We build warehouse trucks and sell them through dealers, whose customers run small plants and stores.
They ask for a stacker of pedestrian size that moves pallets by itself. Please design us an autonomous forklift stacker.

1. Lift 1,400 kg, centred 600 mm from the fork heel, to 3,000 mm, in 30 s at most.
2. Take 1,200 × 800 mm pallets (EN 13698-1) from the short side. The openings are 100 mm high from the floor and 227 mm wide, on either side of a 145 mm block.
3. Forks down, pass doorways 2,250 mm high. Be no wider than 1,050 mm and, in automatic running, no longer than 2,400 mm overall.
4. Weigh no more than 1,300 kg without load, because some customers have upper floors.
5. Travel at up to 1.5 m/s on level concrete.
6. Run on 24 V, to suit the dealers' chargers. One charge must last an 8-hour shift, with ten full lifts and 500 m of loaded travel each hour. The battery must be exchangeable without a hoist.
7. Find its way with nothing laid in or on the floor. A person on foot must be able to take over and drive it.
8. People share the aisles. Meet ISO 3691-4 and the stability tests of ISO 22915. See people in time, stop on touch, and never drop the load if a line fails.
9. Work indoors at 5 to 40 °C.
10. Dealers must be able to change a driven wheel on site with hand tools.
11. We expect to sell 150 a year. Works cost should stay under 25,000 euros, so that dealers can sell at about 48,000.

The designer's answer:

**What the load asks for**

The payload weighs 13.7 kN. I check the floor loads and the drive at the brief's own limit: 1,300 kg of truck and 1,400 kg of load.

**1. Keep the load between the wheels**

A counterbalanced truck carries its load ahead of its wheels. Within 2,400 mm the load would hang about 700 mm ahead of the front axle, with the body's centre about 575 mm behind it. Balance alone takes 1,400 × 700 / 575 = 1,700 kg, so it loses to the mass limit.

- I put legs under the forks. The bogie pins stand 190 mm beyond the load's centre, so the load's weight cannot tip the truck forwards.
- Each leg is a 120 × 55 bar that nests inside its fork. The legs carry 1,213 kg of the payload. With half the truck as well, each takes 9.1 kN, and 9,140 × 860 / 60,500 = 130 MPa where the stiffening knee begins.
- Four 80 mm load wheels in rocking bogies carry about 466 kg each. They are rated for 700 kg.

**2. Two mast stages, with chains that double the stroke**

A single mast would stand over 3 m high and miss the doorway. Three stages add rails and cost that this doorway doesn't need. With two stages, 1,455 mm of ram stroke gives 2,910 mm at the forks, from 90 to 3,000 mm. The navigation scanner is then the highest point with the forks down.

The price is overlap: 391 mm of rail remains at full lift, so the mast rollers stand only 300 mm apart and the carriage rollers 315 mm.

- The load hangs 725 mm in front of the chains: 13.7 kN × 725 / 315 / 2 = 15.8 kN on each carriage roller.
- That presses the S355 track with about 690 MPa once the carriage is counted. I allow 800.

**3. Two rams beside the rails**

One central ram would need its own depth behind the mast and lengthen the truck. Two side rams leave the middle free for chains, leads and the height encoder.

- The rams lift load and carriage twice over, and the inner mast once: (2 × 1,520 + 168) × 9.81 = 31.5 kN.
- Two 40 mm rods have 2,513 mm², so they need 12.5 MPa. The relief valve opens at 16. With 36 mm rods it would be 15.5 MPa, too close to relief.
- At 16 MPa the tube's turned seat, its thinnest place, sees 124 MPa.
- A hose-burst valve sits in each ram's foot, and a check valve holds the load.

**4. Forks without a weld in the throat**

Each side of a fork turns its heel in one 25 mm plate with a 30 mm radius. At the upright, 62 mm deep, 6.87 kN × 631 / (2 × 25 × 62² / 6) = 135 MPa, in S355. A solid bent blade would be simpler, but the leg couldn't nest inside it.

**5. One steered drive wheel**

Two differential wheels would fight the fixed load wheels 1.42 m away in every turn, and need two motors. One steered wheel turns cleanly.

| Axis | Needed | Available |
|---|---|---|
| Traction, steady | 2,700 × 9.81 × 0.025 × 0.115 = 76 N m | 140 N m rated |
| Traction, at 0.3 m/s² | 169 N m | 300 peak; gearbox 300 |
| Steering at standstill, with the wheel's rated 1,200 kg on it | 0.6 × 11.8 kN × 75 mm / 4 = 132 N m | 200 rated, 400 peak |
| Lift | 31.5 kN | 33 rated, 40 at relief |

The 2,750 rpm motor on a 22:1 gearbox gives 1.5 m/s on a 230 mm wheel. A servo turns the whole unit through a 5:1 gear stage on a four-point slewing bearing. Screw heads meet as hard stops at 92°, which saves the motor leads. The leads are clamped on the steering axis, so steering only twists them.

**6. A tiller that steers by wire**

A shaft from tiller to wheel would swing the tiller in automatic running. Two-channel sensors read it instead, and a gas spring stands it upright.

**7. A battery that one person can pull**

A lead battery of this capacity weighs over 150 kg. A 60 kg lithium pack slides on acetal strips through either side door. Nobody should carry 60 kg, so a trolley with two rails level with the strips, 182 mm above the floor, is to come with the truck; it isn't in the model yet. Left free, it could roll away and let the battery drop between, so two hand screws hold it to M8 threads beside either door. They go in before the two door pins are unscrewed, because these keep the battery from sliding right out. Two steel slabs, 106 kg together and low in the bay, put back the missing weight.

A full lift takes 12.5 MPa × 3.66 l, or 21 Wh at 60% efficiency. Ten lifts, 500 m and the electronics come to about 440 Wh an hour, so 3.5 kWh of the 4.3 on board.

**8. Seeing and stopping**

- A laser scanner at about 2 m looks over people and most goods, and needs nothing on the floor.
- Low safety scanners watch the nose and both mast corners. A contact strip wraps the nose and flanks. Forks first, nothing feels a touch yet: the fork tips, leg tips and mast corners need contact edges wired to the safety controller, and from what speed the truck then stops in time has to be worked out. They can't guard a carried pallet, which is longer and wider than the forks, so in automatic running a loaded truck may go forks first only where people are kept out. That falls short of shared aisles, so I still have to ask you whether customers can close off the places where loads are set down.
- A separate safety controller and relay cut power and set the brake, whatever the traction controller does.

**Making it for 150 a year**

- Chassis, mast and carriage: laser-cut, flame-cut and sawn steel, welded. These need fixtures but no form tools.
- Drive plate: bearing seat and servo post seats milled in one set-up, because they fix the gear centres.
- Rams: collar welded on, then the tube honed through it, then the foot welded. The piston passes under the collar's weld, so honing comes after it.
- Hood and lid tray: vacuum-formed ABS. A steel mould of this size would not pay back.
- Tiller head: injection-moulded, for its bosses, ribs and feel. The dish and spring cover are printed in PA12.
- Thin sheet covers: DC01, laser-cut, mostly bent, and powder-coated.
- Bought: gearbox, motor, brake, servo, slewing bearing, pump unit, rollers, chains, battery, scanners and controllers.

**Assembly and service**

1. Weld and coat the frames.
2. Fit bogies, wheels and castors.
3. Fit the rams to the outer mast, stand it on its two ledges and drive four M16 bolts from the battery bay. The payload pulls each upper bolt with about 10 kN.
4. Slide the carriage into the inner mast, and both into the outer mast.
5. Build drive, steering and tiller foot on one plate and lower it in.
6. Add pump, controllers, ballast, hood, tiller and cowl.
7. Hang the wired control box and its scanner on the mast, then fit battery, doors and lid.

To change the drive wheel, steer the wheel across, take off the cowl and hatch, and jack the truck. The wheel comes out through a 250 mm wide opening.

**Check against the brief**

The model that follows doesn't yet have the changes I call for here against tipping and for touch. They hold up its release.

1. Lift: 3,000 mm is met, 90 + 2,910. For 1,400 kg the rams need 31.5 kN and have 40 at relief; to be proved under load. Time is met by calculation, 2,910 / 116 = 25 s of the 30 allowed.
2. Pallets: met in size. Lowered forks stand at 90 mm in the 100 mm openings and measure 560 mm over both, with 20 mm to spare at each outer edge. Whether the truck steers itself in that exactly is to be tested.
3. Size: met. 2,044 mm high (limit 2,250), 940 mm over the corner shields' screws (1,050), 2,175 mm from fork tip to contact strip (2,400).
4. Mass: estimated at 1,050 kg; to be weighed.
5. Speed: 1.5 m/s by calculation, without margin; to be measured under load.
6. Shift: to be tested; the margin is about a fifth. 24 V: met in voltage, but the dealers' chargers also need a charging curve for LiFePO4, which I have yet to ask about. Exchange without a hoist: to be tried once the trolley is designed.
7. Navigation and manual driving: provided for; to be tested on site.
8. Safety: stop on touch is not met forks first; the performance levels that ISO 3691-4 asks for are to be calculated, and the rest is to be tested. Side stability is the weak spot. I estimate tipping at 5 to 6% side slope with full load at full height, and that rests on assumed tyre and castor stiffness. The castors already stand as far out as they can swivel. The controller cuts speed as the forks rise, and a tilt table must decide. Before that test, each side needs a support castor with a contact edge round it, beside the mast, just clear of the floor and as far out as the 1,050 mm width allows. Its gap and strength have to be worked out, and so has a new place for the corner scanner, whose field it would block.
9. Temperature: the hood's holes leave it room to grow; the whole truck is to be tested.
10. Drive wheel: met by the hatch. The 230 mm wheel passes its opening, and a hexagon key undoes the five M12 screws.
11. Cost: not costed; prices for parts and labour must be gathered to set against the 25,000 euros. The two-stage mast, single drive, bought units, welded plate and vacuum-formed hood serve it.

Two more points stay open. The leg tips clear the floor by only 14 mm, so the truck needs good floors; dealers must tell us what sills and ramps it will meet. The roller tracks work near their limit, and longer roller bases would cost lift or a taller mast. An endurance run, with loads off centre too, must show their wear before release; if they pit, the rails need a harder steel.

design.py (build123d, millimetres) builds the pieces and their assembly, and ends with product, the parts list, where each made piece names the folder of its shop programs. Its other words: bodies: what moves as one, the first standing still; joins: how the copies of a body hold; joints: a tree, each at 0 in the pose drawn; stops: copies that meet at the end of a range; loops: pins that close a linkage; couples: gears, screws, belts and cables; rolls: how it runs on the floor; springs: their two ends; cables: drawn only; order: each copy with the way it comes from, and how far; show: about six seconds of the product at work; along: threaded on before the wire is fixed; carries: the load of its use; yearly: how many are made in a year; spec: the ratings, loads, sizes and flows of such a product; drives: what moves each axis; tools: tool points with their payload; unit: two parts of one bought reducer or screw; tolerances: datums, sizes and fits that matter, by piece. Part 1 of 7:

FILE: design.py
"""Laser-guided pallet stacker: 1,400 kg, 3 m two-stage mast, one steered drive wheel.

x points from the mast to the tiller, z up; the forks point to -x."""

import math
from functools import cache

from build123d import *


# ---------------------------------------------------------------- fasteners
PITCH = {3: 0.5, 4: 0.7, 5: 0.8, 6: 1.0, 8: 1.25, 10: 1.5, 12: 1.75, 16: 2.0}  # ISO 261 coarse
CLEAR = {3: 3.4, 4: 4.5, 5: 5.5, 6: 6.6, 8: 9.0, 10: 11.0, 12: 13.5, 16: 17.5}  # ISO 273 medium
PANEL_HOLE = 22.3  # IEC 60947-5-1 hole for 22 mm buttons and lamps
CIRCLIP = (33.0, 1.5, 3.9)  # DIN 471 on 35: groove, thickness, width
KEY_W, KEY_L, PINION_KEY_L, KEY_SHAFT, KEY_SUNK, KEY_HUB = 6, 16, 28, 20, 3.5, 2.8  # DIN 6885 on a 20 mm shaft

# ---------------------------------------------------------------- chassis
HALF, WALL_T = 400, 12
WALL_IN = HALF - WALL_T
SILL, WALL_TOP, BULKHEAD_TOP = 40, 860, 872
WALL_X0, WALL_X1 = 78, 470  # its front edge stands 6 clear of the ram, for the welded frame's tolerance
DOOR_X0, DOOR_X1, DOOR_Z0, DOOR_Z1, DOOR_TOP, DOOR_T = 184, 391, 170, 800, 718, 2
FRONT_X, FRONT_T, REAR_X, REAR_T = 129, 6, 392, 10  # bulkheads of the battery bay
REAR_FACE, REAR_WINDOW = REAR_X + REAR_T, (-180, 200, 300, 660, 40)
CHEEK_T = 8
CHEEK_IN = WALL_IN - CHEEK_T
DECK_Z, DECK_T, WELL_R = 247, 15, 145  # motor deck and its wheel well
DECK_TOP = DECK_Z + DECK_T
NOSE_X0, NOSE_TOP, NOSE_T = 620, 280, 6
NOSE_PLAN = (634, 110, 73)  # where the corner begins, its radius and its angle
HATCH_ANGLE, HATCH_TOP, HATCH_T, HATCH_LAP, HATCH_SCREW_ZS = 7, 215, 3, 30, (70, 190)  # the drive wheel is changed through the nose
WING_X0, WING_TOP, WING_EDGE_R = 495, 897, 8
WING_CORNERS = [(WING_X0, SILL, 12), (648, SILL, 12), (666, 230, 200), (666, 470, 1100), (570, WING_TOP, 40), (WING_X0, WING_TOP, 12)]
WING_SCREWS = [(534, 192), (534, 735)]
WING_SINK_D, WING_SINK = 20, 4.5
BALLAST_X0, BALLAST_X1, BALLAST_HALF, BALLAST_T, BALLAST_EYE = 188, 388, 384, 50, (110, 170)  # two slabs of counterweight
BATTERY_X0, BATTERY_X1, BATTERY_HALF, BATTERY_TOP = 190, 385, 352, 788  # it slides out through either door
SKID_W, SKID_H, SKID_HALF, LEDGE_HALF = 18, 7, 374, 384
SLIDE_W, SLIDE_T, SLIDE_HALF, SLIDE_SCREW_YS, SLIDE_SINK = 20, 8, 380, (-250, 0, 250), 0.5  # the battery's skids run on two acetal strips
HANDLE_W, HANDLE_D, HANDLE_OUT, HANDLE_Z = 120, 12, 34, 450
BATTERY_LUG = (80, 40, 12)  # under the tray; it meets the door's pins before the battery can tip
BATTERY_SCREWS = [(x, s * 364) for s in (-1, 1) for x in (BATTERY_X0 + 11, BATTERY_X1 - 11)]
DOOR_FIXINGS = [(x, s * 372) for s in (-1, 1) for x in (257.5, 317.5)]  # pins below, screws above
TROLLEY_SCREWS = [(167.5, 190), (407.5, 190)]  # M8 threads beside each door, for the hand screws of the battery's trolley
BAY_WAYS = [(205, 838), (168, 838), (-190, 838), (-230, 838), (-270, 838), (60, 835)]  # hoses and cables over the battery
WAY_D, MAST_WAY, HARNESS_NOTCH = 26, (126, 121), (205, 270, 846)

# ---------------------------------------------------------------- legs and load wheels
LEG_Y, LEG_W, LEG_H, LEG_TOP, LEG_X0 = 190, 120, 55, 74, -750
KNEE_X0, KNEE_X1, KNEE_Y, KNEE_T, KNEE_H = -5, 183, 165, 25, 90  # a rib through the bulkhead stiffens each leg against the truck's roll; the lowered carriage passes round it
TIP_H, TIP_HALF, TIP_POCKET, TIP_EDGE_R = 60, 72, 52, 6
TIP_LAND, TIP_LAND_L, BOGIE_SHIM = 50, 52, 1.5  # two milled lands in the flame-cut pocket guide the bogie; its shims are chosen to leave 0.5 a side
BOGIE_X, BOGIE_REACH, BOGIE_T, BOGIE_IN, BOGIE_PIN_D = -865, 54, 10, 38, 25
BOGIE_LOCK_Y = 61
LOAD_WHEEL_D, LOAD_WHEEL_W, AXLE_D = 80, 70, 20
AXLE_Z = LOAD_WHEEL_D / 2
SHELF_X0, SHELF_HALF, SHELF_Z, SHELF_T = 20, 60, 44, 10  # for the height encoder
BALLAST_SCREWS = [(x, s * LEG_Y) for x in (232, 352) for s in (-1, 1)]

# ---------------------------------------------------------------- mast
RAIL_D, RAIL_W, RAIL_T = 110, 54, 16
OUTER_X, OUTER_Y, OUTER_Z0, OUTER_TOP = 49, 330, 50, 1926
INNER_X, INNER_Y, INNER_L = 45, 274, 1854
OUTER_FRONT, OUTER_BACK = OUTER_X - RAIL_D / 2, OUTER_X + RAIL_D / 2
INNER_FRONT, INNER_BACK = INNER_X - RAIL_D / 2, INNER_X + RAIL_D / 2
PAYLOAD, RELIEF_BAR = 1400, 160  # kg at 600 from the heel
FORK_LOW, FORK_TOP, FORK_HIGH = 90, 2880, 3000
MAST_OUT, MAST_LEFT = (FORK_TOP - FORK_LOW) / 2, (FORK_HIGH - FORK_TOP) / 2  # the chains double the stroke
BUFFER_D, BUFFER_H, BUFFER_XS, BUFFER_Y = 20, 30, (8, 85), 264  # under the inner rails' webs
INNER_Z0 = OUTER_Z0 + BUFFER_H + MAST_OUT
BEAM_Z, BEAM_T, BEAM_IN, BEAM_OUT = INNER_Z0 + INNER_L, 25, 168, 228
WEB_X, WEB_T, WEB_H, WEB_HALF, WEB_END_H = 178, 20, 70, 330, 12  # under the beam; it takes the couple between rams and sheaves
TIE_T, TIE_H, TIE_HALF, TIE_ZS, BOLT_Y = 25, 100, 385, (240, 785), 362
INNER_TIE_T, INNER_TIE_ZS = 15, (195, 1050)  # above the rail's foot
FOOT_T, FOOT_GAP, PAD_T, BOLT_WASHER = 20, 4, 25, (17, 30, 3)  # ISO 7089
MAST_LEDGE = (52, 40)  # the upper tie stands on two of them
EAR_T, EAR_X1, EAR_Z0, EAR_TOP, TOP_TIE_T = 15, 172, 1605, 1728, 25
ROLLER_D, ROLLER_W, ROLLER_BORE, ROLLER_HUB = 77.2, 36, 35, 20  # at the rated load each carries 16 kN and presses its track with 690 MPa
ROLLER_GAP, ROLLER_RECESS_D, ROLLER_RECESS = 2.5, 60, 8  # its rim reaches over the stub's base and weld
STUB_D, STUB_L, STUB_BASE_D, STUB_FILLET, STUB_END = 16, 5, 44, 1, 34.5  # a short pilot places it, and a 6 mm fillet weld round its base carries it
STUB_BASE_H = ROLLER_GAP + ROLLER_RECESS
SIDE_PLAY = 0.3  # between each acetal pad and the rail that it runs on
THRUST_D, THRUST_STEM_D, THRUST_STEM_L, THRUST_SHIM = 28, 20, 6, 0.5  # a pad in each stub's end; its shim sets the play
PAD_REACH = OUTER_Y - RAIL_T - INNER_Y - SIDE_PLAY
GUIDE_PAD_W, GUIDE_PAD_H, GUIDE_PAD_SCREW_Y = 77, 20, 296  # in the outer rails' tops
MAST_ROLLERS, CARRIAGE_ROLLERS = (30, 330), (25, 340)  # above the rail's foot and the fork's top
CHAIN_Y, CHAIN_D, SHEAVE_X, SHEAVE_R, SHEAVE_Z = 181, 15, 100, 50, BEAM_Z - 5
SHEAVE_PIN_D, LUG_T, LUG_GAP = 25, 12, 40.4
LUG_OUT = 213  # the outer lug's outer face
LUG_IN = LUG_OUT - 2 * LUG_T - LUG_GAP
PULLEY_W, PULLEY_Y, PULLEY_R, PULLEY_GROOVE, CARRIAGE_LEAD, LEAD_WAY_D = 14, 141, 58, 8, 7, 20  # the leads' plugs pass the holes in the top tie
KEEPER_T, KEEPER_GAP, KEEPER_W, KEEPER_SCREW_X, KEEPER_HOLES = 4, 3, 68, 190, 44  # a hood over each sheave and pulley keeps chain and lead in their grooves
KEEPER_Y = LUG_OUT - LUG_T - KEEPER_W / 2
SLACK_SWITCH, SLACK_HOLES, SLACK_SINK, SLACK_ROLLER_D, SLACK_ROLLER_Z = (30, 60, 30), 20, 3, 18, 1840  # its roller leans on the chain over the fixed anchor
SLACK_Z = EAR_TOP - TOP_TIE_T / 2
GUARD_Z0, GUARD_Z1, GUARD_T, GUARD_SCREWS, GUARD_SCREW_X = 880, 1293, 1.5, (915, 1240), 96
GUARD_SLOTS_Z, GUARD_NOTCH, GUARD_TABS = 1075, (206, 269, 1270), (302, 326)  # the box's glands fill the notch, and the tabs close the corners beside the box
STRIP_Z0, STRIP_Z1, STRIP_SCREWS = 165, 860, (210, 815)
SLEEVE_Z0, SLEEVE_Z1, SLEEVE_SCREWS, SLEEVE_SIDE_SCREWS = 1325, 1805, (1350, 1720), (1770, 1790)
COVER_SCREW_Y, BLOCK_X, SLEEVE_Y = 322, 14, 395
CORNER_CLIP_YS, GUARD_CLIP_ZS = (210, 320), (965, 1185)
LIMIT_AT, LIMIT_SUNK = (21, 1879), 0.2  # in the left rail's web, where only the upper mast roller comes, in its last 13 mm

# ---------------------------------------------------------------- rams
RAM_X, RAM_Y, RAM_D, RAM_BORE, ROD_D, RAM_TOP = 57, 362, 55, 47, 40, 1805
RAM_FOOT_H, PORT_Z, PORT_FACE, WELD_BEVEL = 56, 34, 24.5, 3
PORT_D, PORT_PITCH = 16.66, 1.337  # ISO 228 G3/8
HOSE_X, VALVE_END, VALVE_THREAD_L, ELBOW_L = 172, 150, 12, 34  # the burst valves reach through the bulkhead, and the hoses are screwed on in the battery bay
HOSE_D, HOSE_R = 13, 75  # EN 857 2SC, DN6, and its least bend radius
ROD_CHAMFER, ROD_LEAD, ROD_LEAD_ANGLE = 1.8, 2.5, 30  # ISO 5597 lead-in for the seal
ROD_SEAT_D, ROD_SEAT_L, PISTON_SPIGOT_L = 20, 7, 5  # a reamed seat in the rod centres the piston
HEAD_D, GLAND_H, GLAND_DOWN, GLAND_THREAD, GLAND_PITCH = 62, 30, 22, 52, 1.5
COLLAR_H, COLLAR_SOCKET, PISTON_H, PISTON_FLATS = 55, 8, 25, 43
PISTON_D, FOOT_SPIGOT_D = RAM_BORE - 0.3, RAM_BORE - 0.2  # in the honed bore
TUBE_SEAT_D, TUBE_SEAT_L, TUBE_SEAT_PLAY, TUBE_CHAMFER = 53.5, COLLAR_SOCKET + 0.5, 0.1, 0.5  # turned true to the tube's bore, the seat centres collar and gland
BLEED_Z, BLEED_FACE = 20, HEAD_D / 2 - 0.5  # the air leaves under the gland
COLLAR_Z = RAM_TOP - GLAND_H - COLLAR_H
TUBE_L = COLLAR_Z + COLLAR_SOCKET - OUTER_Z0 - RAM_FOOT_H
ROD_L = BEAM_Z + MAST_LEFT - (RAM_TOP - GLAND_H - GLAND_DOWN)
RAM_GUIDE_Z, RAM_GUIDE_T, RAM_GUIDE_XS, RAM_GUIDE_SHOULDER = 1660, 16, (14.5, 95), 46
RAM_FLOAT = (6, 1.5, 1)  # fore, aft and outward in its guide: the ram follows the mast's play and carries no side load

# ---------------------------------------------------------------- carriage
FORK_L, FORK_W, FORK_H, FORK_T, FORK_CHEEK_T, FORK_TAPER = 1150, 180, 55, 8, 15, 97  # for pallets with 100 mm openings
HEEL_X, FACE_T, FACE_H, HEEL_BACK = -75, 15, 320, -13
HEEL_T, HEEL_H, HEEL_X0, HEEL_DEEP_X, HEEL_RISE, HEEL_R = 25, 70, -400, -170, 90, 30  # each side of a fork turns its corner in one piece, with no weld in the throat
HEEL_BLOCK_H = 25  # between the outer heel and the roller plate
CARRIAGE_BAR_W, CARRIAGE_BAR_T = 50, 15  # two bars behind the face take the inner heels' load to the roller plates
FACE_WINDOW = (-85, 85, FORK_TOP + 130, FORK_TOP + 280, 20)
WHEEL_WINDOW, FORK_REST, FORK_REST_X = (170, 80), (40, 80, 6), -720  # over the load wheels; what lands on the leg
FORK_X0, FORK_SPAN, FACE_BACK = HEEL_X - FORK_L, LEG_Y + FORK_W / 2, HEEL_X + FACE_T
FORK_NOSE_H, FORK_NOSE_WALL = 25, 25
POST_D, POST_W, POST_T, POST_H = 50, 40, 3, 570
CARRIER_T, CARRIER_Y, CARRIER_BACK, CARRIER_DROP = 15, 218, 75, 6  # roller plates
ANCHOR_BAR_Z, ANCHOR_BAR_T, ANCHOR_BAR_W = FORK_TOP + 150, 25, 50
WIRE_POST_L = 40  # the end stud of the height encoder's wire screws into a standoff under the bar
TENSIONER_D, TENSIONER_HOLE, TENSIONER_BORE, TENSIONER_TRAVEL = 24, 24.5, 16.5, 30  # each carriage lead is clamped in a sprung tube, which follows the chains' stretch and setting; the plug passes its bore
TENSIONER_SHOULDER_D, TENSIONER_HEAD_D, TENSIONER_HEAD_H, TENSIONER_WASHER = 27, 34, 5, (20.2, 28, 2)
COIL_WIRE, COIL_D, COIL_TURNS, COIL_FREE, COIL_FITTED = 2, 32, 8, 120, 70  # it pulls the lead with 32 N, and with 13 and 52 N at its stops
FORK_CABLE_Y, FORK_CLIP_XS, FORK_WAY_X, FORK_WAY_Y = 122, (-470, -640, -1030), -40, 170  # between the inner cheek and the leg
LOAD_SENSOR_ZS, LOAD_SENSOR_H, LOAD_SENSOR_HOLES = (110, 252), 125, 100  # their middles, above the post's foot
POST_X, POST_Z = -42, FORK_TOP - FORK_H
SENSOR_WAY, SENSOR_WAY_D, CARRIAGE_BOX_AT = (POST_X, POST_Z + LOAD_SENSOR_ZS[0]), 14, (0, FORK_TOP + 75)

# ---------------------------------------------------------------- drive and steering
DRIVE_X, WHEEL_D, WHEEL_W, WHEEL_PCD = 554, 230, 75, 85
WHEEL_Z = WHEEL_D / 2
PLATE_T = 20
PLATE_TOP = DECK_TOP + PLATE_T
SEAT_D, SEAT_DEPTH = 295.1, 2  # the slewing bearing's seat and the posts' seats are milled in one set-up
SEAT_Z = PLATE_TOP - SEAT_DEPTH
PLATE_SCREWS = [(x, s * y) for x, y in ((428, 178), (630, 178), (712, 105)) for s in (-1, 1)]
SLEW_BORE, SLEW_OD, SLEW_H, SLEW_PITCH, SLEW_PCI, SLEW_PCO = 160, 295, 35, 227.5, 184, 270
MODULE, GEAR_TEETH, PINION_TEETH, BACKLASH = 2.5, 110, 22, 0.15
GEAR_Z, GEAR_HUB, GEAR_H, MOTOR_PILOT = SEAT_Z + SLEW_H, 4, 26, 130
GEAR_TOP = GEAR_Z + GEAR_H
PINION_Z, PINION_FACE, PINION_H = GEAR_Z + 3, 25, 37
GEAR_CENTRES = MODULE * (GEAR_TEETH + PINION_TEETH) / 2  # the posts' spigots hold it
SERVO_ANGLE = 360 * 78 / GEAR_TEETH  # the pinion stands opposite a tooth
SERVO_POST_R, SERVO_POST_ANGLES, STEER_POST_H, STEER_POST_D = 58, (-100, 0, 100), 76, 25
POST_SEAT_D, POST_SPIGOT = 14, 3
STEER_RANGE, STOP_ANGLE, STOP_POST_R, STOP_POST_SPREAD, STOP_T, DOG_R, DOG_SPREAD = 90, 130, 168, 10, 10, 115, 100
STOP_SPACER = (10.5, 16, 5)  # it brings the stop screw's head down, level with the dogs' heads
TAPE_T, TAPE_H, TAPE_GAP, READER_ANGLE, READER_SCREW_RS = 1.4, 10, 0.6, 146, (115, 128)  # a coded tape round the motor gives the safety controller the steering angle
MOTOR_D, MOTOR_H, MOTOR_FLANGE_D, MOTOR_FLANGE_T = 160, 277, 206, 12
BRAKE_D, BRAKE_H, BRAKE_PCD, ENCODER_H = 128, 48.4, 112, 26
HELICAL_RATIO, BEVEL_RATIO, LAYSHAFT_Y = 4.4, 5, 70
CASTOR_X, CASTOR_Y, CASTOR_D, CASTOR_W, CASTOR_TRAIL, CASTOR_HOLES = 545, 286, 125, 50, 25, (120, 100)  # as far out as they can swivel
PUMP_X, PUMP_Y, PUMP_HOLES, PUMP_PORTS = 490, 285, 124, [(500, 205), (480, 168)]
PUMP_PORT_Z = 670
HEAT_T = 12
HEAT_SCREWS = [(-358, 400), (-225, 400), (-358, 731), (-130, 728)]
CONTROLLER_AT, STEER_DRIVER_AT, CONTACTORS_AT, RELAY_AT = (-290, 505), (-290, 340), [(-320, 778), (-320, 685)], (-165, 660)
FUSE_AT, SMALL_FUSES_AT = (-190, 778), (-190, 736)
CONTROLLER_HOLES, STEER_DRIVER_HOLES, SWITCHGEAR_HOLES = (124, 164), (134, 74), 84
NOSE_BOX_AT, MAST_BOX_AT = (30, 760), (0, 135)
MOTOR_CLAMP_Z, ARCH_Z, ARCH_R, FIXED_CLAMP_Z, CLAMP_POST_L = 778, 832, 40, 625, 120  # the motor's leads are clamped on the steering axis and arch to a fixed clamp: steering twists them and pulls on nothing
LEAD_BRACKET_T, LEAD_BRACKET_W, LEAD_BRACKET_BORE, LEAD_BRACKET_X, LEAD_BRACKET_RISE = 4, 54, 84, 76, 34
DECK_WAY, NOSE_WAY_ANGLE, NOSE_WAY_Z, WIRE_BOX_HOLES = (690, 250), 10.5, 198, [(50, -44), (50, 44)]

# ---------------------------------------------------------------- tiller
PIVOT_X, PIVOT_Z, PIVOT_D, TILLER_RANGE = 740, 365, 20, 80
SWIVEL_X, SWING_RANGE, SWIVEL_D, SWIVEL_BORE, FLANGE_D, FLANGE_T = 744, 90, 35, 20, 92, 13
BASE_X0, BASE_X1, BASE_HALF, BASE_H, BASE_EDGE_R = 704, 790, 64, 35, 5
SWIVEL_BUSH = (SWIVEL_D, 39, 16, 47, 2)  # bore, outside, length, flange and its thickness
BASE_TOP = PLATE_TOP + BASE_H
FLANGE_Z = BASE_TOP + SWIVEL_BUSH[4]
FLANGE_TOP = FLANGE_Z + FLANGE_T
BASE_SCREWS = [(x, s * 52) for x in (728, 757) for s in (-1, 1)]  # from below
SWING_STOP_R, SWING_GROOVE_W, SWING_GROOVE_DEPTH = 33, 13, 9  # a pin in the swivel runs in a groove of the base
SWING_PIN_D, SWING_PIN_L, SWING_PIN_LEAD, SWING_PIN_LEAD_ANGLE, SWING_PIN_END_R = 12, 24, 2.5, 15, 1  # ISO 8734, hardened; it bears through the whole flange
SWING_PIN_HOLE = SWING_PIN_D - 0.02  # reamed for a press fit on the m6 pin
SWIVEL_SHIM, WAVE_WASHER = (SWIVEL_D, 45, 1), (35.5, 44, 0.5, 2.2)  # the wave washer keeps the parked tiller from swinging
SWING_SENSOR_D, SWING_SENSOR_H, SWING_SENSOR_HOLES, SWING_ROTOR = 68, 18, 58, (34.9, 42, 8)
TILT_SENSOR_D, TILT_SENSOR_H, TILT_EAR_R, TILT_EAR_ANGLES, TILT_ROTOR = 36, 12, 24, (110, 170), (19.9, 26, 8)
GUARD_DISH = [(51, 343), (58, 343), (66, 357), (85, 366), (97, 366), (97, 378)]  # radius and height; it closes the hood's notch behind the swivel
DISH_T, DISH_X1, DISH_SCREWS, DISH_FOOT_T = 2, 712, [(716, -56), (716, 56)], 4
DISH_SKIRT_T, DISH_SKIRT_IN = 4, 37
DISH_CHEEK = [(BASE_X0, BASE_TOP), (756, BASE_TOP), (756, BASE_TOP + 5), (BASE_X0, 348)]  # in (x, z), under the edge of the hood's notch
BRACKET_IN, BRACKET_T, BUSH_D = 32, 10, 23
TILLER_STOP_X = 771
LEVER_R, LEVER_ANGLE, SPRING_TOP, SPRING_PIN_D = 30, 228, (676, 502), 10
SPRING_PIN_HOLE = SPRING_PIN_D - 0.02  # reamed for a press fit on the m6 pin
LEVER_PIN = (PIVOT_X + LEVER_R * math.cos(math.radians(LEVER_ANGLE)), PIVOT_Z + LEVER_R * math.sin(math.radians(LEVER_ANGLE)))
BLADE_OUT, BLADE_T, BLADE_TOP, HUB_D, HUB_HALF = 27.8, 8, 565, 36, 30.3
ARM_D, ARM_W, ARM_T, ARM_CORNER = 50, 60, 2, 6
ARM_Z0, ARM_RISE, ARM_R, ARM_BEND, ARM_END = 400, 320, 600, 20, 90
ARM_SCREWS, RUNG_ZS, RUNG_T, RUNG_PLAY = (425, 545), (404, 557), 6, 0.2  # the arm stands on the blades' shoulders, and two rungs between the blades fill its bore
NECK_SCREW_Z, NECK_RIB_Z, HEAD_DRAFT, BOSS_DRAFT, BOSS_FLOOR, BOSS_X = 972, 992, 3, 1, 3.5, 634
# z, x from, x to, half width, corner radius
HEAD_ROWS = [(935, 668, 729, 35, 10), (965, 652, 722, 43, 14), (1000, 634, 719, 80, 20), (1035, 620, 716, 146, 26), (1070, 612, 714, 198, 30),
             (1105, 610, 711, 216, 32), (1140, 612, 708, 218, 32), (1170, 617, 705, 215, 31), (1194, 625, 701, 209, 29)]
HEAD_SPLIT, HEAD_WALL, HEAD_WINDOW, GRIP_Z, GRIP_BAR_D, GRIP_BAR_L = 657, 3.5, (42, 181, 1085), 1166, 22, 398
HEAD_SCREWS = [(-105, 1056), (105, 1056), (-199, 1116), (199, 1116)]
HEAD_BUTTONS, HEAD_BUTTON_X = [(-14, 1108), (14, 1108), (0, 1082)], 613  # lift, lower and horn
HUMP_HALF, HUMP_R, HUMP_Z0, HUMP_TOP, HUMP_WALL, HUMP_SCREWS = 55, 96.5, 404, 540, 3, [(683, 462), (686, 436)]

# ---------------------------------------------------------------- hood, lid and cowl
HOOD_X0, HOOD_Z0, HOOD_TOP, HOOD_HALF, HOOD_DRAFT, HOOD_SHOULDER = 476, NOSE_TOP - 10, 920, 378, 3, 34  # its foot drops in between the nose and the drive plate
HOOD_SHEET, HOOD_WALL = 6, 3
HOOD_FRONT = [(777, 260), (777, 322, 24), (708, 350, 24), (652, 864)]  # down the middle: the bulge, its shelf and the leaning face
HOOD_CROWN, HOOD_CORNER = (1060, 2400), (100, 46)  # radii in plan, at the bulge and above it
HOOD_NOTCH_HALF, HOOD_NOTCH_TOP, HOOD_NOTCH_R = 66, 382, 12
RECESS_R, RECESS_Z0, RECESS_TOP, RECESS_DRAFT, RECESS_EDGE_R = 99, 372, 545, 5, 8  # the spring cover swings in it
HOOD_SCREWS, KNOB_AT, KEY_AT, GAUGE_AT = [(505, -130), (505, 30)], (533, 95), (-200, 825), (200, 825)
BRIDGE_Y0, BRIDGE_Y1, BRIDGE_T, BRIDGE_DROP, BRIDGE_SCREWS = -150, 145, 4, 60, [(-120, 832), (0, 832), (115, 832)]
LID_X0, LID_T, LID_RAIL_TOP, LID_EDGE_R = 135, 3, (877, 899), 10
TRAY_HALF, TRAY_TOP, TRAY_SHEET, TRAY_WALL, TRAY_FLOOR, TRAY_DRAFT = 385, (895, 917), 4, 3, 2.55, 4
POCKET_X0, POCKET_X1, POCKET_Y0, POCKET_Y1, LID_SCREWS = 300, 430, -195, 45, [(397, -150), (397, 0)]
COWL_X0, COWL_Z0, COWL_TOP, COWL_T, COWL_DECK_T, COWL_TAIL_X0, COWL_TAIL_TOP = 573, 118, 227, 4, 3, 147, 164
COWL_PLAN = (660, 215, 58)
COWL_SCREWS, COWL_TAIL_SCREWS = [(595, 208), (585, 170), (610, 170)], [(170, 156), (440, 156)]
EDGE_Z, EDGE_H, EDGE_D = 132, 28, 18  # contact strip
NOSE_SCANNER_X, HANGER_T, HANGER_SCREWS = 812, 5, [(-28, 160), (28, 160)]
CORNER_X, CORNER_Y, CORNER_Z0, CORNER_TOP, CORNER_T, CORNER_HALF, CORNER_OUT = 52, 434, 52, 158, 4, 50, 468
CORNER_SCREWS, SHIELD_Z0, SHIELD_SCREWS, CORNER_WAY = [(145, 89), (118, 89)], 104, (116, 136), (96, 176)

# ---------------------------------------------------------------- control box and what stands on it
BOX_X1, BOX_HALF, BOX_Z0, BOX_TOP, BOX_T, BOX_R = 345, 300, 1297, 1660, 2, 12
BOX_SCREWS = [(s * 321, z) for s in (-1, 1) for z in (1352, 1510)]
BOX_POST, BOX_POST_H, BOX_SIDE_SCREWS, BOX_FACE_SCREWS = 15, 340, (24, 265), (62, 305)  # the screws, up the post
REAR_POST_Z, FRONT_POST_Z = BOX_Z0 + 6, BOX_Z0 + BOX_T
BOX_STAY_ZS = (REAR_POST_Z, FRONT_POST_Z + BOX_POST_H - BOX_POST)  # they tie the front posts to the rear ones
BOX_POST_Y = BOX_HALF - BOX_T - BOX_POST / 2
VENT_X, VENT_L, VENT_Z0, VENT_PITCH, VENT_COUNT = 146, 44, 1357, 12, 16
LAMP_AT, SIDE_STOP_AT = (252, 1562), (247, 1397)
DISPLAY_HOLES = (266, 150)
DISPLAY_AT, DISPLAY_CUT, BUTTON_Z, BUTTON_YS, LIGHT_BAR_Z, LIGHT_BAR_HOLES = (0, 1500), (250, 170), 1354, (-200, -140, -80), 1636, (-200, 200)
BOX_ROOF_WAYS = [(150, -PULLEY_Y), (150, PULLEY_Y), (215, 130), (262, 0), (314, -40), (314, 40), *[(EAR_X1 + SLACK_SWITCH[2] / 2, s * CHAIN_Y) for s in (-1, 1)]]
BOX_FLOOR_WAYS, AERIAL_AT = [(123, 253), (123, 222)], (255, -250)
SOUNDER_AT = (258, 120)  # in the floor
GLAND_HOLE, GLAND_WAY = 20.3, 10.4  # split cable glands M20 x 1.5: a lead goes in with its plug on
BOARD_PLATE_X, BOARD_PLATE_T = OUTER_BACK + BOX_T + BOX_POST, 5
COMPUTER_AT, COMPUTER_HOLES, BOARD_AT, BOARD_SIZE, BOARD_HOLES = (-150, 1520), (204, 100), (-150, 1400), (100, 70), (92, 62)
DIN_Y, DIN_L, DIN_ZS, DIN_HOLES = 120, 280, (1395, 1530), 260  # EN 60715 rail
CONSOLE_HALF, CONSOLE_T, CONSOLE_TOP = 90, 3, 1792
CONSOLE_SIDE = [(176, BOX_TOP), (376, BOX_TOP), (436, CONSOLE_TOP - 8), (436, CONSOLE_TOP), (226, CONSOLE_TOP), (226, CONSOLE_TOP - 8), (200, 1744), (176, 1734)]
CONSOLE_SCREWS, CONSOLE_FOOT_T, CONSOLE_FRONT_T = [(140, -55), (140, 55)], 6, 5
CONSOLE_WAYS = [BOX_ROOF_WAYS[3], (384, 0)]
NAV_X, NAV_Z, NAV_PLATE_T, NAV_HOLES = 298, 1842, 5, 80
NAV_POSTS = [(x, s * 66) for x in (241, 369) for s in (-1, 1)]
SPOT_AT, SPOT_TILT, SPOT_HALF, SPOT_SCREWS = (447, 1858), 35, 36, [(412, -18), (412, 18)]
CAMERA_UP, CAMERA_HOLES, CAMERA_SINK = 60, 76, 5  # up the console's front

# ---------------------------------------------------------------- bought parts, from their catalogues
HEADS = {"ISO4762": {3: (5.5, 3), 4: (7, 4), 5: (8.5, 5), 6: (10, 6), 8: (13, 8), 10: (16, 10), 12: (18, 12), 16: (24, 16)},
         "ISO7380": {4: (7.6, 2.2), 5: (9.5, 2.75), 6: (10.5, 3.3), 8: (14, 4.4), 10: (17.5, 5.5)}, "ISO4017": {6: (10, 4), 16: (24, 10)}, "TAPPING": {4.2: (8, 3.5)},
         "ISO10642": {5: (11.2, 3.1)}}
SOCKET = {3: 2.5, 4: 3, 4.2: 3, 5: 4, 6: 5, 8: 6, 10: 8, 12: 10, 16: 14}
NUTS = {"ISO4032 M5": (5, 8, 4.7), "ISO4032 M6": (6, 10, 5.2), "ISO4032 M16": (16, 24, 14.8), "ISO4035 M16": (16, 24, 8), "panel nut M22 x 1.5": (22, 26, 5), "panel nut M20 x 1.5": (20, 24, 5), "panel nut M16 x 1": (16, 19, 3), "lock nut M12 x 1": (12, 17, 4)}  # thread, across flats, height
WHEEL_BEARING, SHEAVE_BEARING, SHIM_T = (20, 28.6, 47, 14), (25, 36.6, 62, 17), 3  # 6204 and 6305: bore, shoulder, outside, width
TREAD_T, ANCHOR_STUD, ANCHOR_BLOCK = 8, (-30, 50), (26, 26, 60)  # the anchors take up 17 and let out 7
CASTOR_PLATE, CASTOR_HEAD_D, CASTOR_HEAD_Z, CASTOR_AXLE_D = (150, 130, 12), 80, 160, 20
GEARBOX_FLANGE_Z, GEARBOX_LID_Z, HELICAL_Z, GEARBOX_FACE_Y, GEARBOX_BACK_Y, GEARBOX_R = SEAT_Z - 20, 234, (240, 256), 44, 112, 80
WHEEL_WEB, HUB_FLANGE, OUTPUT_D = (8, 20), (105, 36), 35
HELICAL_PINION_R = LAYSHAFT_Y / (1 + HELICAL_RATIO)
CROWN_R = 70
MOTOR_TOP, MOTOR_KEY_Z, TERMINAL_R, TERMINAL_TOP, PHASE_PITCH = GEAR_TOP + MOTOR_H, 295, 110, 600, 16
ENCODER_D, ENCODER_HOLES = 58, 68
SERVO_FLANGE_T, SERVO_REDUCER, SERVO_MOTOR, SERVO_TOP = 10, (80, 100), 60, 600
PROXIMITY_L, READER, SOCKET_L = 50, (54, 20, 14), 10
PLUG_L, SMALL_PLUG_L = 45, 32  # straight M12 and M8 plugs, IEC 61076-2
PUMP_FLANGE, TANK_D, MANIFOLD, PUMP_MOTOR_D, PUMP_TOP = (150, 150, 8), 140, (440, 540, 150, 335, 620), 130, 850
CONTROLLER, STEER_DRIVER, CONTACTOR, FUSE_HOLDER, SAFETY_RELAY = (140, 146, 65), (118, 90, 45), (64, 56, 78), (60, 30, 35), (70, 90, 45)
NOSE_BOX, MAST_BOX, CARRIAGE_BOX = (180, 60, 45), (88, 60, 45), (56, 60, 45)
ISOLATOR, ISOLATOR_HOLES, KNOB_D, KNOB_H, KNOB_GAP, KNOB_THREAD = (44, 50, 56), 56, 42, 32, 10, 16
WIRE_BOX, BATTERY_PLUG, PLUG_WELL, CHARGE_SOCKET_Z = (60, 68, 75), (250, 310, -290, -170), 36, 758
GAS_TUBE_D, GAS_TUBE_L, GAS_ROD_D, GAS_EYE_D, GAS_EYE_T, GAS_STROKE = 22, 102, 10, 17, 11, 45
GRIP_D, GRIP_YS, BUTTERFLY_YS, BUTTERFLY_TILT = 32, (70, 180), (43, 69), 25
BUTTERFLY_TURN, BUTTERFLY_HUB_D, BUTTERFLY_HUB_Y, BELLY_TRAVEL, PLUNGER_X = 25, 26, 12, 4, -14
NOSE_SCANNER, NOSE_SCAN_Z, CORNER_SCANNER, CORNER_SCAN_Z = (80, 80, 62), 72, (56, 57, 45), 72
NAV_SCANNER, NAV_HEAD_D, NAV_TOP = (120, 110, 146), 58, 2044
CAMERA, SPOT_BODY, LOAD_SENSOR = (92, 50, 25), (2 * SPOT_HALF, 66, 72), (40, LOAD_SENSOR_H, 20)
LAMP_D, BEZEL, LIGHT_BAR, COMPUTER = 72, (280, 190, 8), (460, 18, 12), (188, 120, 60)
DIN_W, DIN_H, DIN_T = 35, 7.5, 1
DIN_UNITS = {"Terminal strip": (0, 165, (150, 60, 48)), "Converter": (0, 45, (50, 100, 90)), "Safety controller": (1, 160, (90, 100, 110)), "Network switch": (1, 50, (60, 100, 95))}  # rail, y, size
BOARD_STANDOFF, HOOD_WASHER = 10, (6.4, 18, 1.6)  # ISO 7093
SEAL_GRIP, BEARING_GRIP = 1.4, 0.024  # interference on the diameter; the bearings' seats are N7, for outer rings that turn under load
FORK_CLIP, HARNESS_CLIP = (4.4, 0.8, 5.2), (12, 4, 18)  # the window's width, floor and roof
CLAMP_BORE, CLAMP_L, CLAMP_W, CLAMP_HALF, CLAMP_HOLES, CLAMP_SINK_D, CLAMP_SINK = 20, 50, 30, 18, 33, 12, 8  # DIN 3015-1, group 3; its bore squeezes the three motor leads


# ================================================================ helpers
def outline(corners, plane=Plane.XY):
    """A face through corners (u, v), rounded where one is (u, v, radius)."""
    with BuildSketch(plane) as face:
        Polygon(*[corner[:2] for corner in corners], align=None)
        for u, v, radius in (corner for corner in corners if len(corner) > 2):
            fillet(face.vertices().sort_by_distance((u, v, 0))[0], radius)
    return face.sketch


def path(corners):
    """An open line through corners, rounded as in outline."""
    edges, start = [], Vector(*corners[0][:2])
    for before, corner, after in zip(corners, corners[1:], corners[2:]):
        here = Vector(*corner[:2])
        back, ahead = (Vector(*before[:2]) - here).normalized(), (Vector(*after[:2]) - here).normalized()
        reach = corner[2] / math.tan(math.radians(back.get_angle(ahead) / 2))
        edges += [Edge.make_line(start, here + back * reach), Edge.make_tangent_arc(here + back * reach, -back, here + ahead * reach)]
        start = here + ahead * reach
    return Wire([*edges, Edge.make_line(start, corners[-1][:2])])


def span(u0, u1, v0, v1, radius=0):
    """The corners of a rectangle."""
    return [(u, v, radius) if radius else (u, v) for u, v in ((u0, v0), (u1, v0), (u1, v1), (u0, v1))]


def mirrored(corners, axis=1):
    """Half an outline and its mirror image, in which that coordinate changes sign."""
    return [*corners, *[tuple(-c if k == axis else c for k, c in enumerate(corner)) for corner in reversed(corners) if corner[axis]]]


def beside(line, offset):
    """The line moved to its left by offset; bend radii follow."""
    ways = [(Vector(*b[:2]) - Vector(*a[:2])).normalized() for a, b in zip(line, line[1:])]
    moved = []
    for corner, before, after in zip(line, [ways[0], *ways], [*ways, ways[-1]]):
        middle = before + after
        point = Vector(*corner[:2]) + Vector(-middle.Y, middle.X) * (offset / (1 + before.dot(after)))
        moved.append((point.X, point.Y, *[radius - math.copysign(1, before.cross(after).Z) * offset for radius in corner[2:]]))
    return moved


def sheet_section(line, thickness, plane=Plane.XY):
    """The section of bent sheet that lies to the left of a line."""
    return outline([*line, *reversed(beside(line, thickness))], plane)


def bow(x0, half, plan, flat=8):
    """The plan of a rounded nose: straight flanks from x0, two corners and one wide arc."""
    start, radius, angle = plan
    turn = math.radians(angle)
    corner, slant = start + radius * math.tan(turn / 2), half / math.sin(turn)
    crown = (slant - (corner - start) - flat) * math.tan(turn)
    return [(x0, -half), (corner, -half, radius), (corner + slant * math.cos(turn), 0, crown), (corner, half, radius), (x0, half)]


def polar(radius, angle, centre=(0, 0)):
    return centre[0] + radius * math.cos(math.radians(angle)), centre[1] + radius * math.sin(math.radians(angle))


def ring_of(pcd, count, first=0, centre=(0, 0)):
    return [polar(pcd / 2, first + 360 * k / count, centre) for k in range(count)]


def grid(pitches, centre=(0, 0)):
    return [(centre[0] + a * pitches[0] / 2, centre[1] + b * pitches[1] / 2) for a in (-1, 1) for b in (-1, 1)]


def pair(pitch, centre=(0, 0)):
    return [(centre[0] + s * pitch / 2, centre[1]) for s in SIDES]


def box_screws(size, centre=(0, 0)):
    """The two screws of a junction box."""
    return pair(size[0] + 16, centre)


SIDES = (-1, 1)
UP, DOWN, AFT, FORE = (0, 0, 1), (0, 0, -1), (1, 0, 0), (-1, 0, 0)
BOTTOM = (Align.CENTER, Align.CENTER, Align.MIN)


def out(side):
    return (0, side, 0)


def facing(point, way):
    """A place at point whose z axis is way; its x axis is as near to x as can be, or else to y."""
    way = Vector(way).normalized()
    guide = Vector(0, 1, 0) if abs(way.X) > 0.9 else Vector(1, 0, 0)
    return Plane(origin=point, x_dir=guide - way * guide.dot(way), z_dir=way).location


def flank(side, inner, thickness):
    """Places a plate that is drawn in (x, z) at that side, with its inner face at inner."""
    return Plane.XZ.offset(inner if side < 0 else -inner - thickness).location


def across(x):
    """Places a plate that is drawn in (y, z), from x on."""
    return Plane.YZ.offset(x).location


def turned(side, x, y, z):
    """Places a piece that is drawn for the +y side; on the other it is turned half round."""
    return Location((x, side * y, z), (0, 0, 90 - 90 * side))


def circles(points, diameter):
    """Holes in the sketch that is being drawn."""
    with Locations(*points):
        Circle(diameter / 2, mode=Mode.SUBTRACT)


def rods(points, way, diameter, length, mode=Mode.ADD):
    """Round bosses that stand on points."""
    with Locations(*[facing(point, way) for point in points]):
        Cylinder(diameter / 2, length, align=BOTTOM, mode=mode)


def holes(points, way, diameter, depth):
    """Holes that go in at points."""
    rods(points, way, diameter, depth, Mode.SUBTRACT)


def drilled(points, way, diameter, depth):
    """Blind holes that end in the drill's point."""
    holes(points, way, diameter, depth)
    with Locations(*[facing(Vector(point) + Vector(way) * depth, way) for point in points]):
        Cone(diameter / 2, 0, 0.3 * diameter, align=BOTTOM, mode=Mode.SUBTRACT)


def tapers(points, way, diameter, length, mode=Mode.SUBTRACT):
    """Moulded bosses and cores, which widen from points."""
    with Locations(*[facing(point, way) for point in points]):
        Cone(diameter / 2, diameter / 2 + length * math.tan(math.radians(BOSS_DRAFT)), length, align=BOTTOM, mode=mode)


def tap_drill(size, pitch=None):
    return math.ceil(10 * (size - (pitch or PITCH[size])) - 0.01) / 10


def tapped(points, way, size, depth, pitch=None):
    """Blind threads, drilled three pitches deeper."""
    holes(points, way, size, depth)
    drilled(points, way, tap_drill(size, pitch), depth + 3 * (pitch or PITCH[size]))


def slab(corners, z0, z1, mode=Mode.ADD, plane=Plane.XY):
    """An outline extruded between two heights."""
    extrude(outline(corners, plane.offset(z0)), amount=z1 - z0, dir=plane.z_dir, mode=mode)


def spin(profile, mode=Mode.ADD):
    """A profile of (radius, z) turned about z."""
    revolve(outline(profile, Plane.XZ), Axis.Z, mode=mode)


def spur_section(teeth):
    """An involute spur gear of 20 degrees, with a tooth on +x."""
    pitch_r = MODULE * teeth / 2
    base_r, tip_r, root_r = pitch_r * math.cos(math.radians(20)), pitch_r + MODULE, pitch_r - 1.25 * MODULE

    def involute(radius):
        angle = math.acos(min(1, base_r / radius))
        return math.tan(angle) - angle

    def point(radius, side, tooth):
        half = (math.pi * MODULE / 2 - BACKLASH) / (2 * pitch_r) + involute(pitch_r) - involute(radius)
        return polar(radius, 360 * tooth / teeth + side * math.degrees(half))

    start_r = max(base_r, root_r)
    radii, edges = (start_r, (start_r + tip_r) / 2, tip_r), []
    for k in range(teeth):
        rising, falling = [point(r, -1, k) for r in radii], [point(r, 1, k) for r in reversed(radii)]
        gap = [falling[-1], *([point(root_r, 1, k), point(root_r, -1, k + 1)] if start_r > root_r else []), point(start_r, -1, k + 1)]
        edges += [Edge.make_three_point_arc(*rising), Edge.make_line(rising[-1], falling[0]), Edge.make_three_point_arc(*falling)]
        edges += [Edge.make_line(a, b) for a, b in zip(gap, gap[1:])]
    return Face(Wire(edges))


# ================================================================ chassis
def make_side_wall():
    with BuildPart() as wall:
        with BuildSketch():
            add(outline(span(WALL_X0, WALL_X1, SILL, WALL_TOP)))
            add(outline([(DOOR_X0, DOOR_Z0, 4), (DOOR_X1, DOOR_Z0, 4), (DOOR_X1, DOOR_Z1, 20), (DOOR_X0, DOOR_Z1, 20)]), mode=Mode.SUBTRACT)
            circles([CORNER_WAY], 20)
            circles([(90, 720)], 9)
            circles(CORNER_SCREWS, 6)
            circles(COWL_TAIL_SCREWS, 5)
            circles(TROLLEY_SCREWS, 8)
        extrude(amount=WALL_T)
    return wall.part


MAST_BOLTS = [(s * BOLT_Y, z) for z in TIE_ZS for s in SIDES]


def make_front_bulkhead():
    with BuildPart() as bulkhead:
        with BuildSketch():
            add(outline(span(-WALL_IN, WALL_IN, SILL, BULKHEAD_TOP)))
            for s in SIDES:
                add(outline(span(s * LEG_Y - LEG_W / 2 - 0.5, s * LEG_Y + LEG_W / 2 + 0.5, 0, LEG_TOP)), mode=Mode.SUBTRACT)
                add(outline(span(s * (KNEE_Y - 0.5), s * (KNEE_Y + KNEE_T + 0.5), 0, LEG_TOP + KNEE_H)), mode=Mode.SUBTRACT)
            add(outline(span(*HARNESS_NOTCH, 900, 8)), mode=Mode.SUBTRACT)
            circles([(s * RAM_Y, OUTER_Z0 + PORT_Z) for s in SIDES], 30)
            circles([MAST_WAY], WAY_D)
            circles(MAST_BOLTS, CLEAR[16] + 1)
            circles(box_screws(MAST_BOX, MAST_BOX_AT), 5)
        extrude(amount=FRONT_T)
    return bulkhead.part


def make_mast_pad():
    with BuildPart() as pad:
        with BuildSketch():
            RectangleRounded(2 * (WALL_IN - BOLT_Y), 80, 3)
            Circle((CLEAR[16] + 1) / 2, mode=Mode.SUBTRACT)
        extrude(amount=PAD_T)
    return pad.part


def make_mast_ledge():
    """Drawn in (y, z), with its top on 0."""
    with BuildPart() as ledge:
        slab(span(-MAST_LEDGE[0] / 2, MAST_LEDGE[0] / 2, -MAST_LEDGE[1], 0, 3), 0, TIE_T)
    return ledge.part


def make_rear_bulkhead():
    with BuildPart() as bulkhead:
        with BuildSketch():
            add(outline(span(-WALL_IN, WALL_IN, SILL, BULKHEAD_TOP)))
            add(outline(span(*REAR_WINDOW)), mode=Mode.SUBTRACT)
            circles(BAY_WAYS, WAY_D)
            circles(HEAT_SCREWS, 8)
            circles(BRIDGE_SCREWS, 6)
            circles(box_screws(NOSE_BOX, NOSE_BOX_AT), 5)
        extrude(amount=REAR_T)
        tapped([(y, BULKHEAD_TOP, x - REAR_X) for x, y in LID_SCREWS], out(-1), 5, 12)
    return bulkhead.part


def make_cheek():
    with BuildPart() as cheek:
        with BuildSketch():
            add(outline([(REAR_FACE, SILL), (NOSE_X0, SILL), (NOSE_X0, NOSE_TOP + 4, 3), (652, NOSE_TOP + 4), (652, 470, 1000), (562, BULKHEAD_TOP - 2, 30), (REAR_FACE, BULKHEAD_TOP - 2)]))
            circles(WING_SCREWS, 8)
        extrude(amount=CHEEK_T)
    return cheek.part

def make_wing(side):
    """Drawn in (x, z), with its outer face up; the left one is the mirror image."""
    with BuildPart() as wing:
        slab(WING_CORNERS, 0, WALL_T)
        fillet(wing.edges().group_by(Axis.Z)[-1], WING_EDGE_R)
        holes([(x, z, WALL_T) for x, z in WING_SCREWS], DOWN, WING_SINK_D, WING_SINK)
        holes(WING_SCREWS, UP, CLEAR[8] + 1, WALL_T)
        holes(COWL_SCREWS, UP, 8, WALL_T)
        if side > 0:
            mirror(about=Plane.XY.offset(WALL_T / 2), mode=Mode.REPLACE)
    return wing.part


NOSE_LINE = bow(NOSE_X0, WALL_IN, NOSE_PLAN)
NOSE_FRONT, NOSE_CROWN = (path(NOSE_LINE) @ 0.5).X, NOSE_LINE[2][2]
NOSE_HUB = (NOSE_FRONT - NOSE_CROWN, 0)


def on_nose(angle, z):
    """A place on the nose's wide arc, looking out."""
    return Plane((*polar(NOSE_CROWN, angle, NOSE_HUB), z), x_dir=(*polar(1, angle + 90), 0), z_dir=(*polar(1, angle), 0)).location


NOSE_WAY = on_nose(NOSE_WAY_ANGLE, NOSE_WAY_Z)
HATCH_SEATS = [on_nose(s * HATCH_ANGLE, z) * Pos(s * 17, 0, HATCH_T) for s in SIDES for z in HATCH_SCREW_ZS]


def make_nose():
    with BuildPart() as nose:
        extrude(sheet_section(NOSE_LINE, NOSE_T, Plane.XY.offset(SILL)), amount=NOSE_TOP - SILL, dir=UP)
        slab([NOSE_HUB, *[polar(NOSE_CROWN + 30, s * HATCH_ANGLE, NOSE_HUB) for s in SIDES]], SILL, HATCH_TOP, Mode.SUBTRACT)
        with Locations(NOSE_WAY):
            Cylinder(10, 4 * NOSE_T, mode=Mode.SUBTRACT)
        with Locations(*HATCH_SEATS):
            Cylinder(3, 4 * NOSE_T, mode=Mode.SUBTRACT)
    return nose.part


def make_nose_hatch():
    """It lies on the nose and laps the opening with two flat ends."""
    ends = [tuple((on_nose(s * HATCH_ANGLE, 0) * Pos(s * HATCH_LAP, 0)).position)[:2] for s in SIDES]
    apex = NOSE_HUB[0] + NOSE_CROWN / math.cos(math.radians(HATCH_ANGLE))
    with BuildPart() as hatch:
        extrude(sheet_section([ends[1], (apex, 0, NOSE_CROWN), ends[0]], HATCH_T, Plane.XY.offset(SILL)), amount=HATCH_TOP + 5 - SILL, dir=UP)
        with Locations(*HATCH_SEATS):
            Cylinder((CLEAR[6] + 0.9) / 2, 4 * HATCH_T, mode=Mode.SUBTRACT)
    return hatch.part


CASTOR_SCREWS = [p for s in SIDES for p in grid(CASTOR_HOLES, (CASTOR_X, s * CASTOR_Y))]
PUMP_SCREWS = grid((PUMP_HOLES, PUMP_HOLES), (PUMP_X, PUMP_Y))


def make_deck():
    with BuildPart() as deck:
        with BuildSketch():
            add(outline(beside(bow(REAR_FACE, WALL_IN, NOSE_PLAN), NOSE_T)))
            for s in SIDES:
                add(outline(span(0, NOSE_X0, s * CHEEK_IN, s * HALF)), mode=Mode.SUBTRACT)
            add(outline(span(0, DRIVE_X, -WELL_R, WELL_R)), mode=Mode.SUBTRACT)
            circles([(DRIVE_X, 0)], 2 * WELL_R)
            circles(BASE_SCREWS, 20)
            circles([DECK_WAY], WAY_D)
            circles([(SWIVEL_X, 0)], SWING_SENSOR_D - 6)
            circles(PLATE_SCREWS, 12)
            circles(CASTOR_SCREWS, 10)
            circles(PUMP_SCREWS, 8)
        extrude(amount=DECK_T)
    return deck.part


def make_leg():
    """Along x, with its top on z = 0."""
    with BuildPart() as leg:
        slab(span(LEG_X0, REAR_X, -LEG_W / 2, LEG_W / 2), -LEG_H, 0)
        tapped([(x, 0, 0) for x, y in BALLAST_SCREWS if y > 0], DOWN, 12, 24)
    return leg.part


def make_leg_knee():
    """Drawn in (x, z), with the leg's top on 0. Both its ends run out low."""
    with BuildPart() as knee:
        slab([(KNEE_X0, 0), (KNEE_X0, 8), (KNEE_X0 + KNEE_H, KNEE_H, 30), (FRONT_X + FRONT_T + 15, KNEE_H, 10), (KNEE_X1, 20), (KNEE_X1, 0)], 0, KNEE_T)
    return knee.part


TIP_PLAN = mirrored([(-117, -45, 25), (-62, -TIP_HALF, 40), (62, -TIP_HALF, 40), (LEG_X0 - BOGIE_X, -LEG_W / 2)])


def make_leg_tip(stock=0):
    """About the bogie's pin; with stock, before its lands are milled."""
    top, end = LEG_TOP - AXLE_Z, BOGIE_REACH + LOAD_WHEEL_D / 2 + 4
    land, run_out = TIP_LAND_L / 2 - 2 * stock, TIP_LAND_L / 2 + 2 * (TIP_POCKET - TIP_LAND)
    wall = mirrored([(-end, -39, 6), (-78, -TIP_POCKET, 10), (-run_out, -TIP_POCKET), (-land, stock - TIP_LAND)], 0)
    with BuildPart() as tip:
        slab(TIP_PLAN, top - TIP_H, top)
        fillet(tip.edges().group_by(Axis.Z)[-1].sort_by(Axis.X)[:-1], TIP_EDGE_R)
        slab(mirrored(wall), top - TIP_H, top, Mode.SUBTRACT)
        holes([(0, -TIP_HALF, 0)], out(1), BOGIE_PIN_D, 2 * TIP_HALF)
        holes([(0, BOGIE_LOCK_Y, top)], DOWN, 8, top)
    return tip.part


def make_encoder_shelf():
    with BuildPart() as shelf:
        with BuildSketch():
            add(outline(mirrored([(SHELF_X0, -SHELF_HALF, 10), (FRONT_X, -SHELF_HALF)])))
            circles(WIRE_BOX_HOLES, 6)
        extrude(amount=SHELF_T)
    return shelf.part


def make_bogie_plate():
    with BuildPart() as plate:
        with BuildSketch():
            add(outline(mirrored([(-BOGIE_REACH - 20, -18, 16), (0, -25, 120), (BOGIE_REACH + 20, -18, 16)])))
            Circle(BOGIE_PIN_D / 2, mode=Mode.SUBTRACT)
            circles(pair(2 * BOGIE_REACH), AXLE_D)
        extrude(amount=BOGIE_T)
        holes([(x, 0, BOGIE_T / 2) for x, _ in pair(2 * BOGIE_REACH)], out(1), 6, 25)
    return plate.part


def pin_profile(diameter, length, lead=1):
    return [(0, 0), (diameter / 2 - lead, 0), (diameter / 2, lead), (diameter / 2, length - lead), (diameter / 2 - lead, length), (0, length)]


BOGIE_PIN_PROFILE = pin_profile(BOGIE_PIN_D - 0.05, 2 * TIP_HALF)
AXLE_PROFILE = pin_profile(AXLE_D - 0.02, 2 * (BOGIE_IN + BOGIE_T))


def make_bogie_pin():
    with BuildPart() as pin:
        spin(BOGIE_PIN_PROFILE)
    return pin.part


def make_wheel_axle():
    with BuildPart() as axle:
        spin(AXLE_PROFILE)
    return axle.part


SLIDE_XS = [x for x, _ in BATTERY_SCREWS[:2]]
SLIDE_SCREWS, SLIDE_SINK_D = [(x, y) for x in SLIDE_XS for y in SLIDE_SCREW_YS], round(HEADS["ISO10642"][5][0] + 2 * SLIDE_SINK, 1)


def make_ballast():
    with BuildPart() as ballast:
        with BuildSketch():
            add(outline(span(BALLAST_X0, BALLAST_X1, -BALLAST_HALF, BALLAST_HALF, 10)))
            with Locations(((BALLAST_X0 + BALLAST_X1) / 2, 0)):
                RectangleRounded(*BALLAST_EYE, 30, mode=Mode.SUBTRACT)  # for the sling
            circles(BALLAST_SCREWS, CLEAR[12] + 1)
        extrude(amount=BALLAST_T)
        tapped([(x, y, BALLAST_T) for x, y in (*DOOR_FIXINGS, *BATTERY_SCREWS)], DOWN, 8, 15)
        tapped([(x, y, BALLAST_T) for x, y in SLIDE_SCREWS], DOWN, 5, 11)
    return ballast.part


def make_slide_strip():
    """Along y."""
    with BuildPart() as strip:
        Box(SLIDE_W, 2 * SLIDE_HALF, SLIDE_T, align=BOTTOM)
        holes([(0, y) for _, y in BATTERY_SCREWS[1:3]], UP, CLEAR[8], SLIDE_T)
        with Locations(*[(0, y, SLIDE_T) for y in SLIDE_SCREW_YS]):
            CounterSinkHole(CLEAR[5] / 2, SLIDE_SINK_D / 2, counter_sink_angle=90)
    return strip.part


BAY_FLOOR, DOOR_X = LEG_TOP + 2 * BALLAST_T, (DOOR_X0 + DOOR_X1) / 2
DOOR_FOOT, DOOR_FLANGE, SKID_TOP = BAY_FLOOR + 1.5, 64, BAY_FLOOR + SLIDE_T + SKID_H
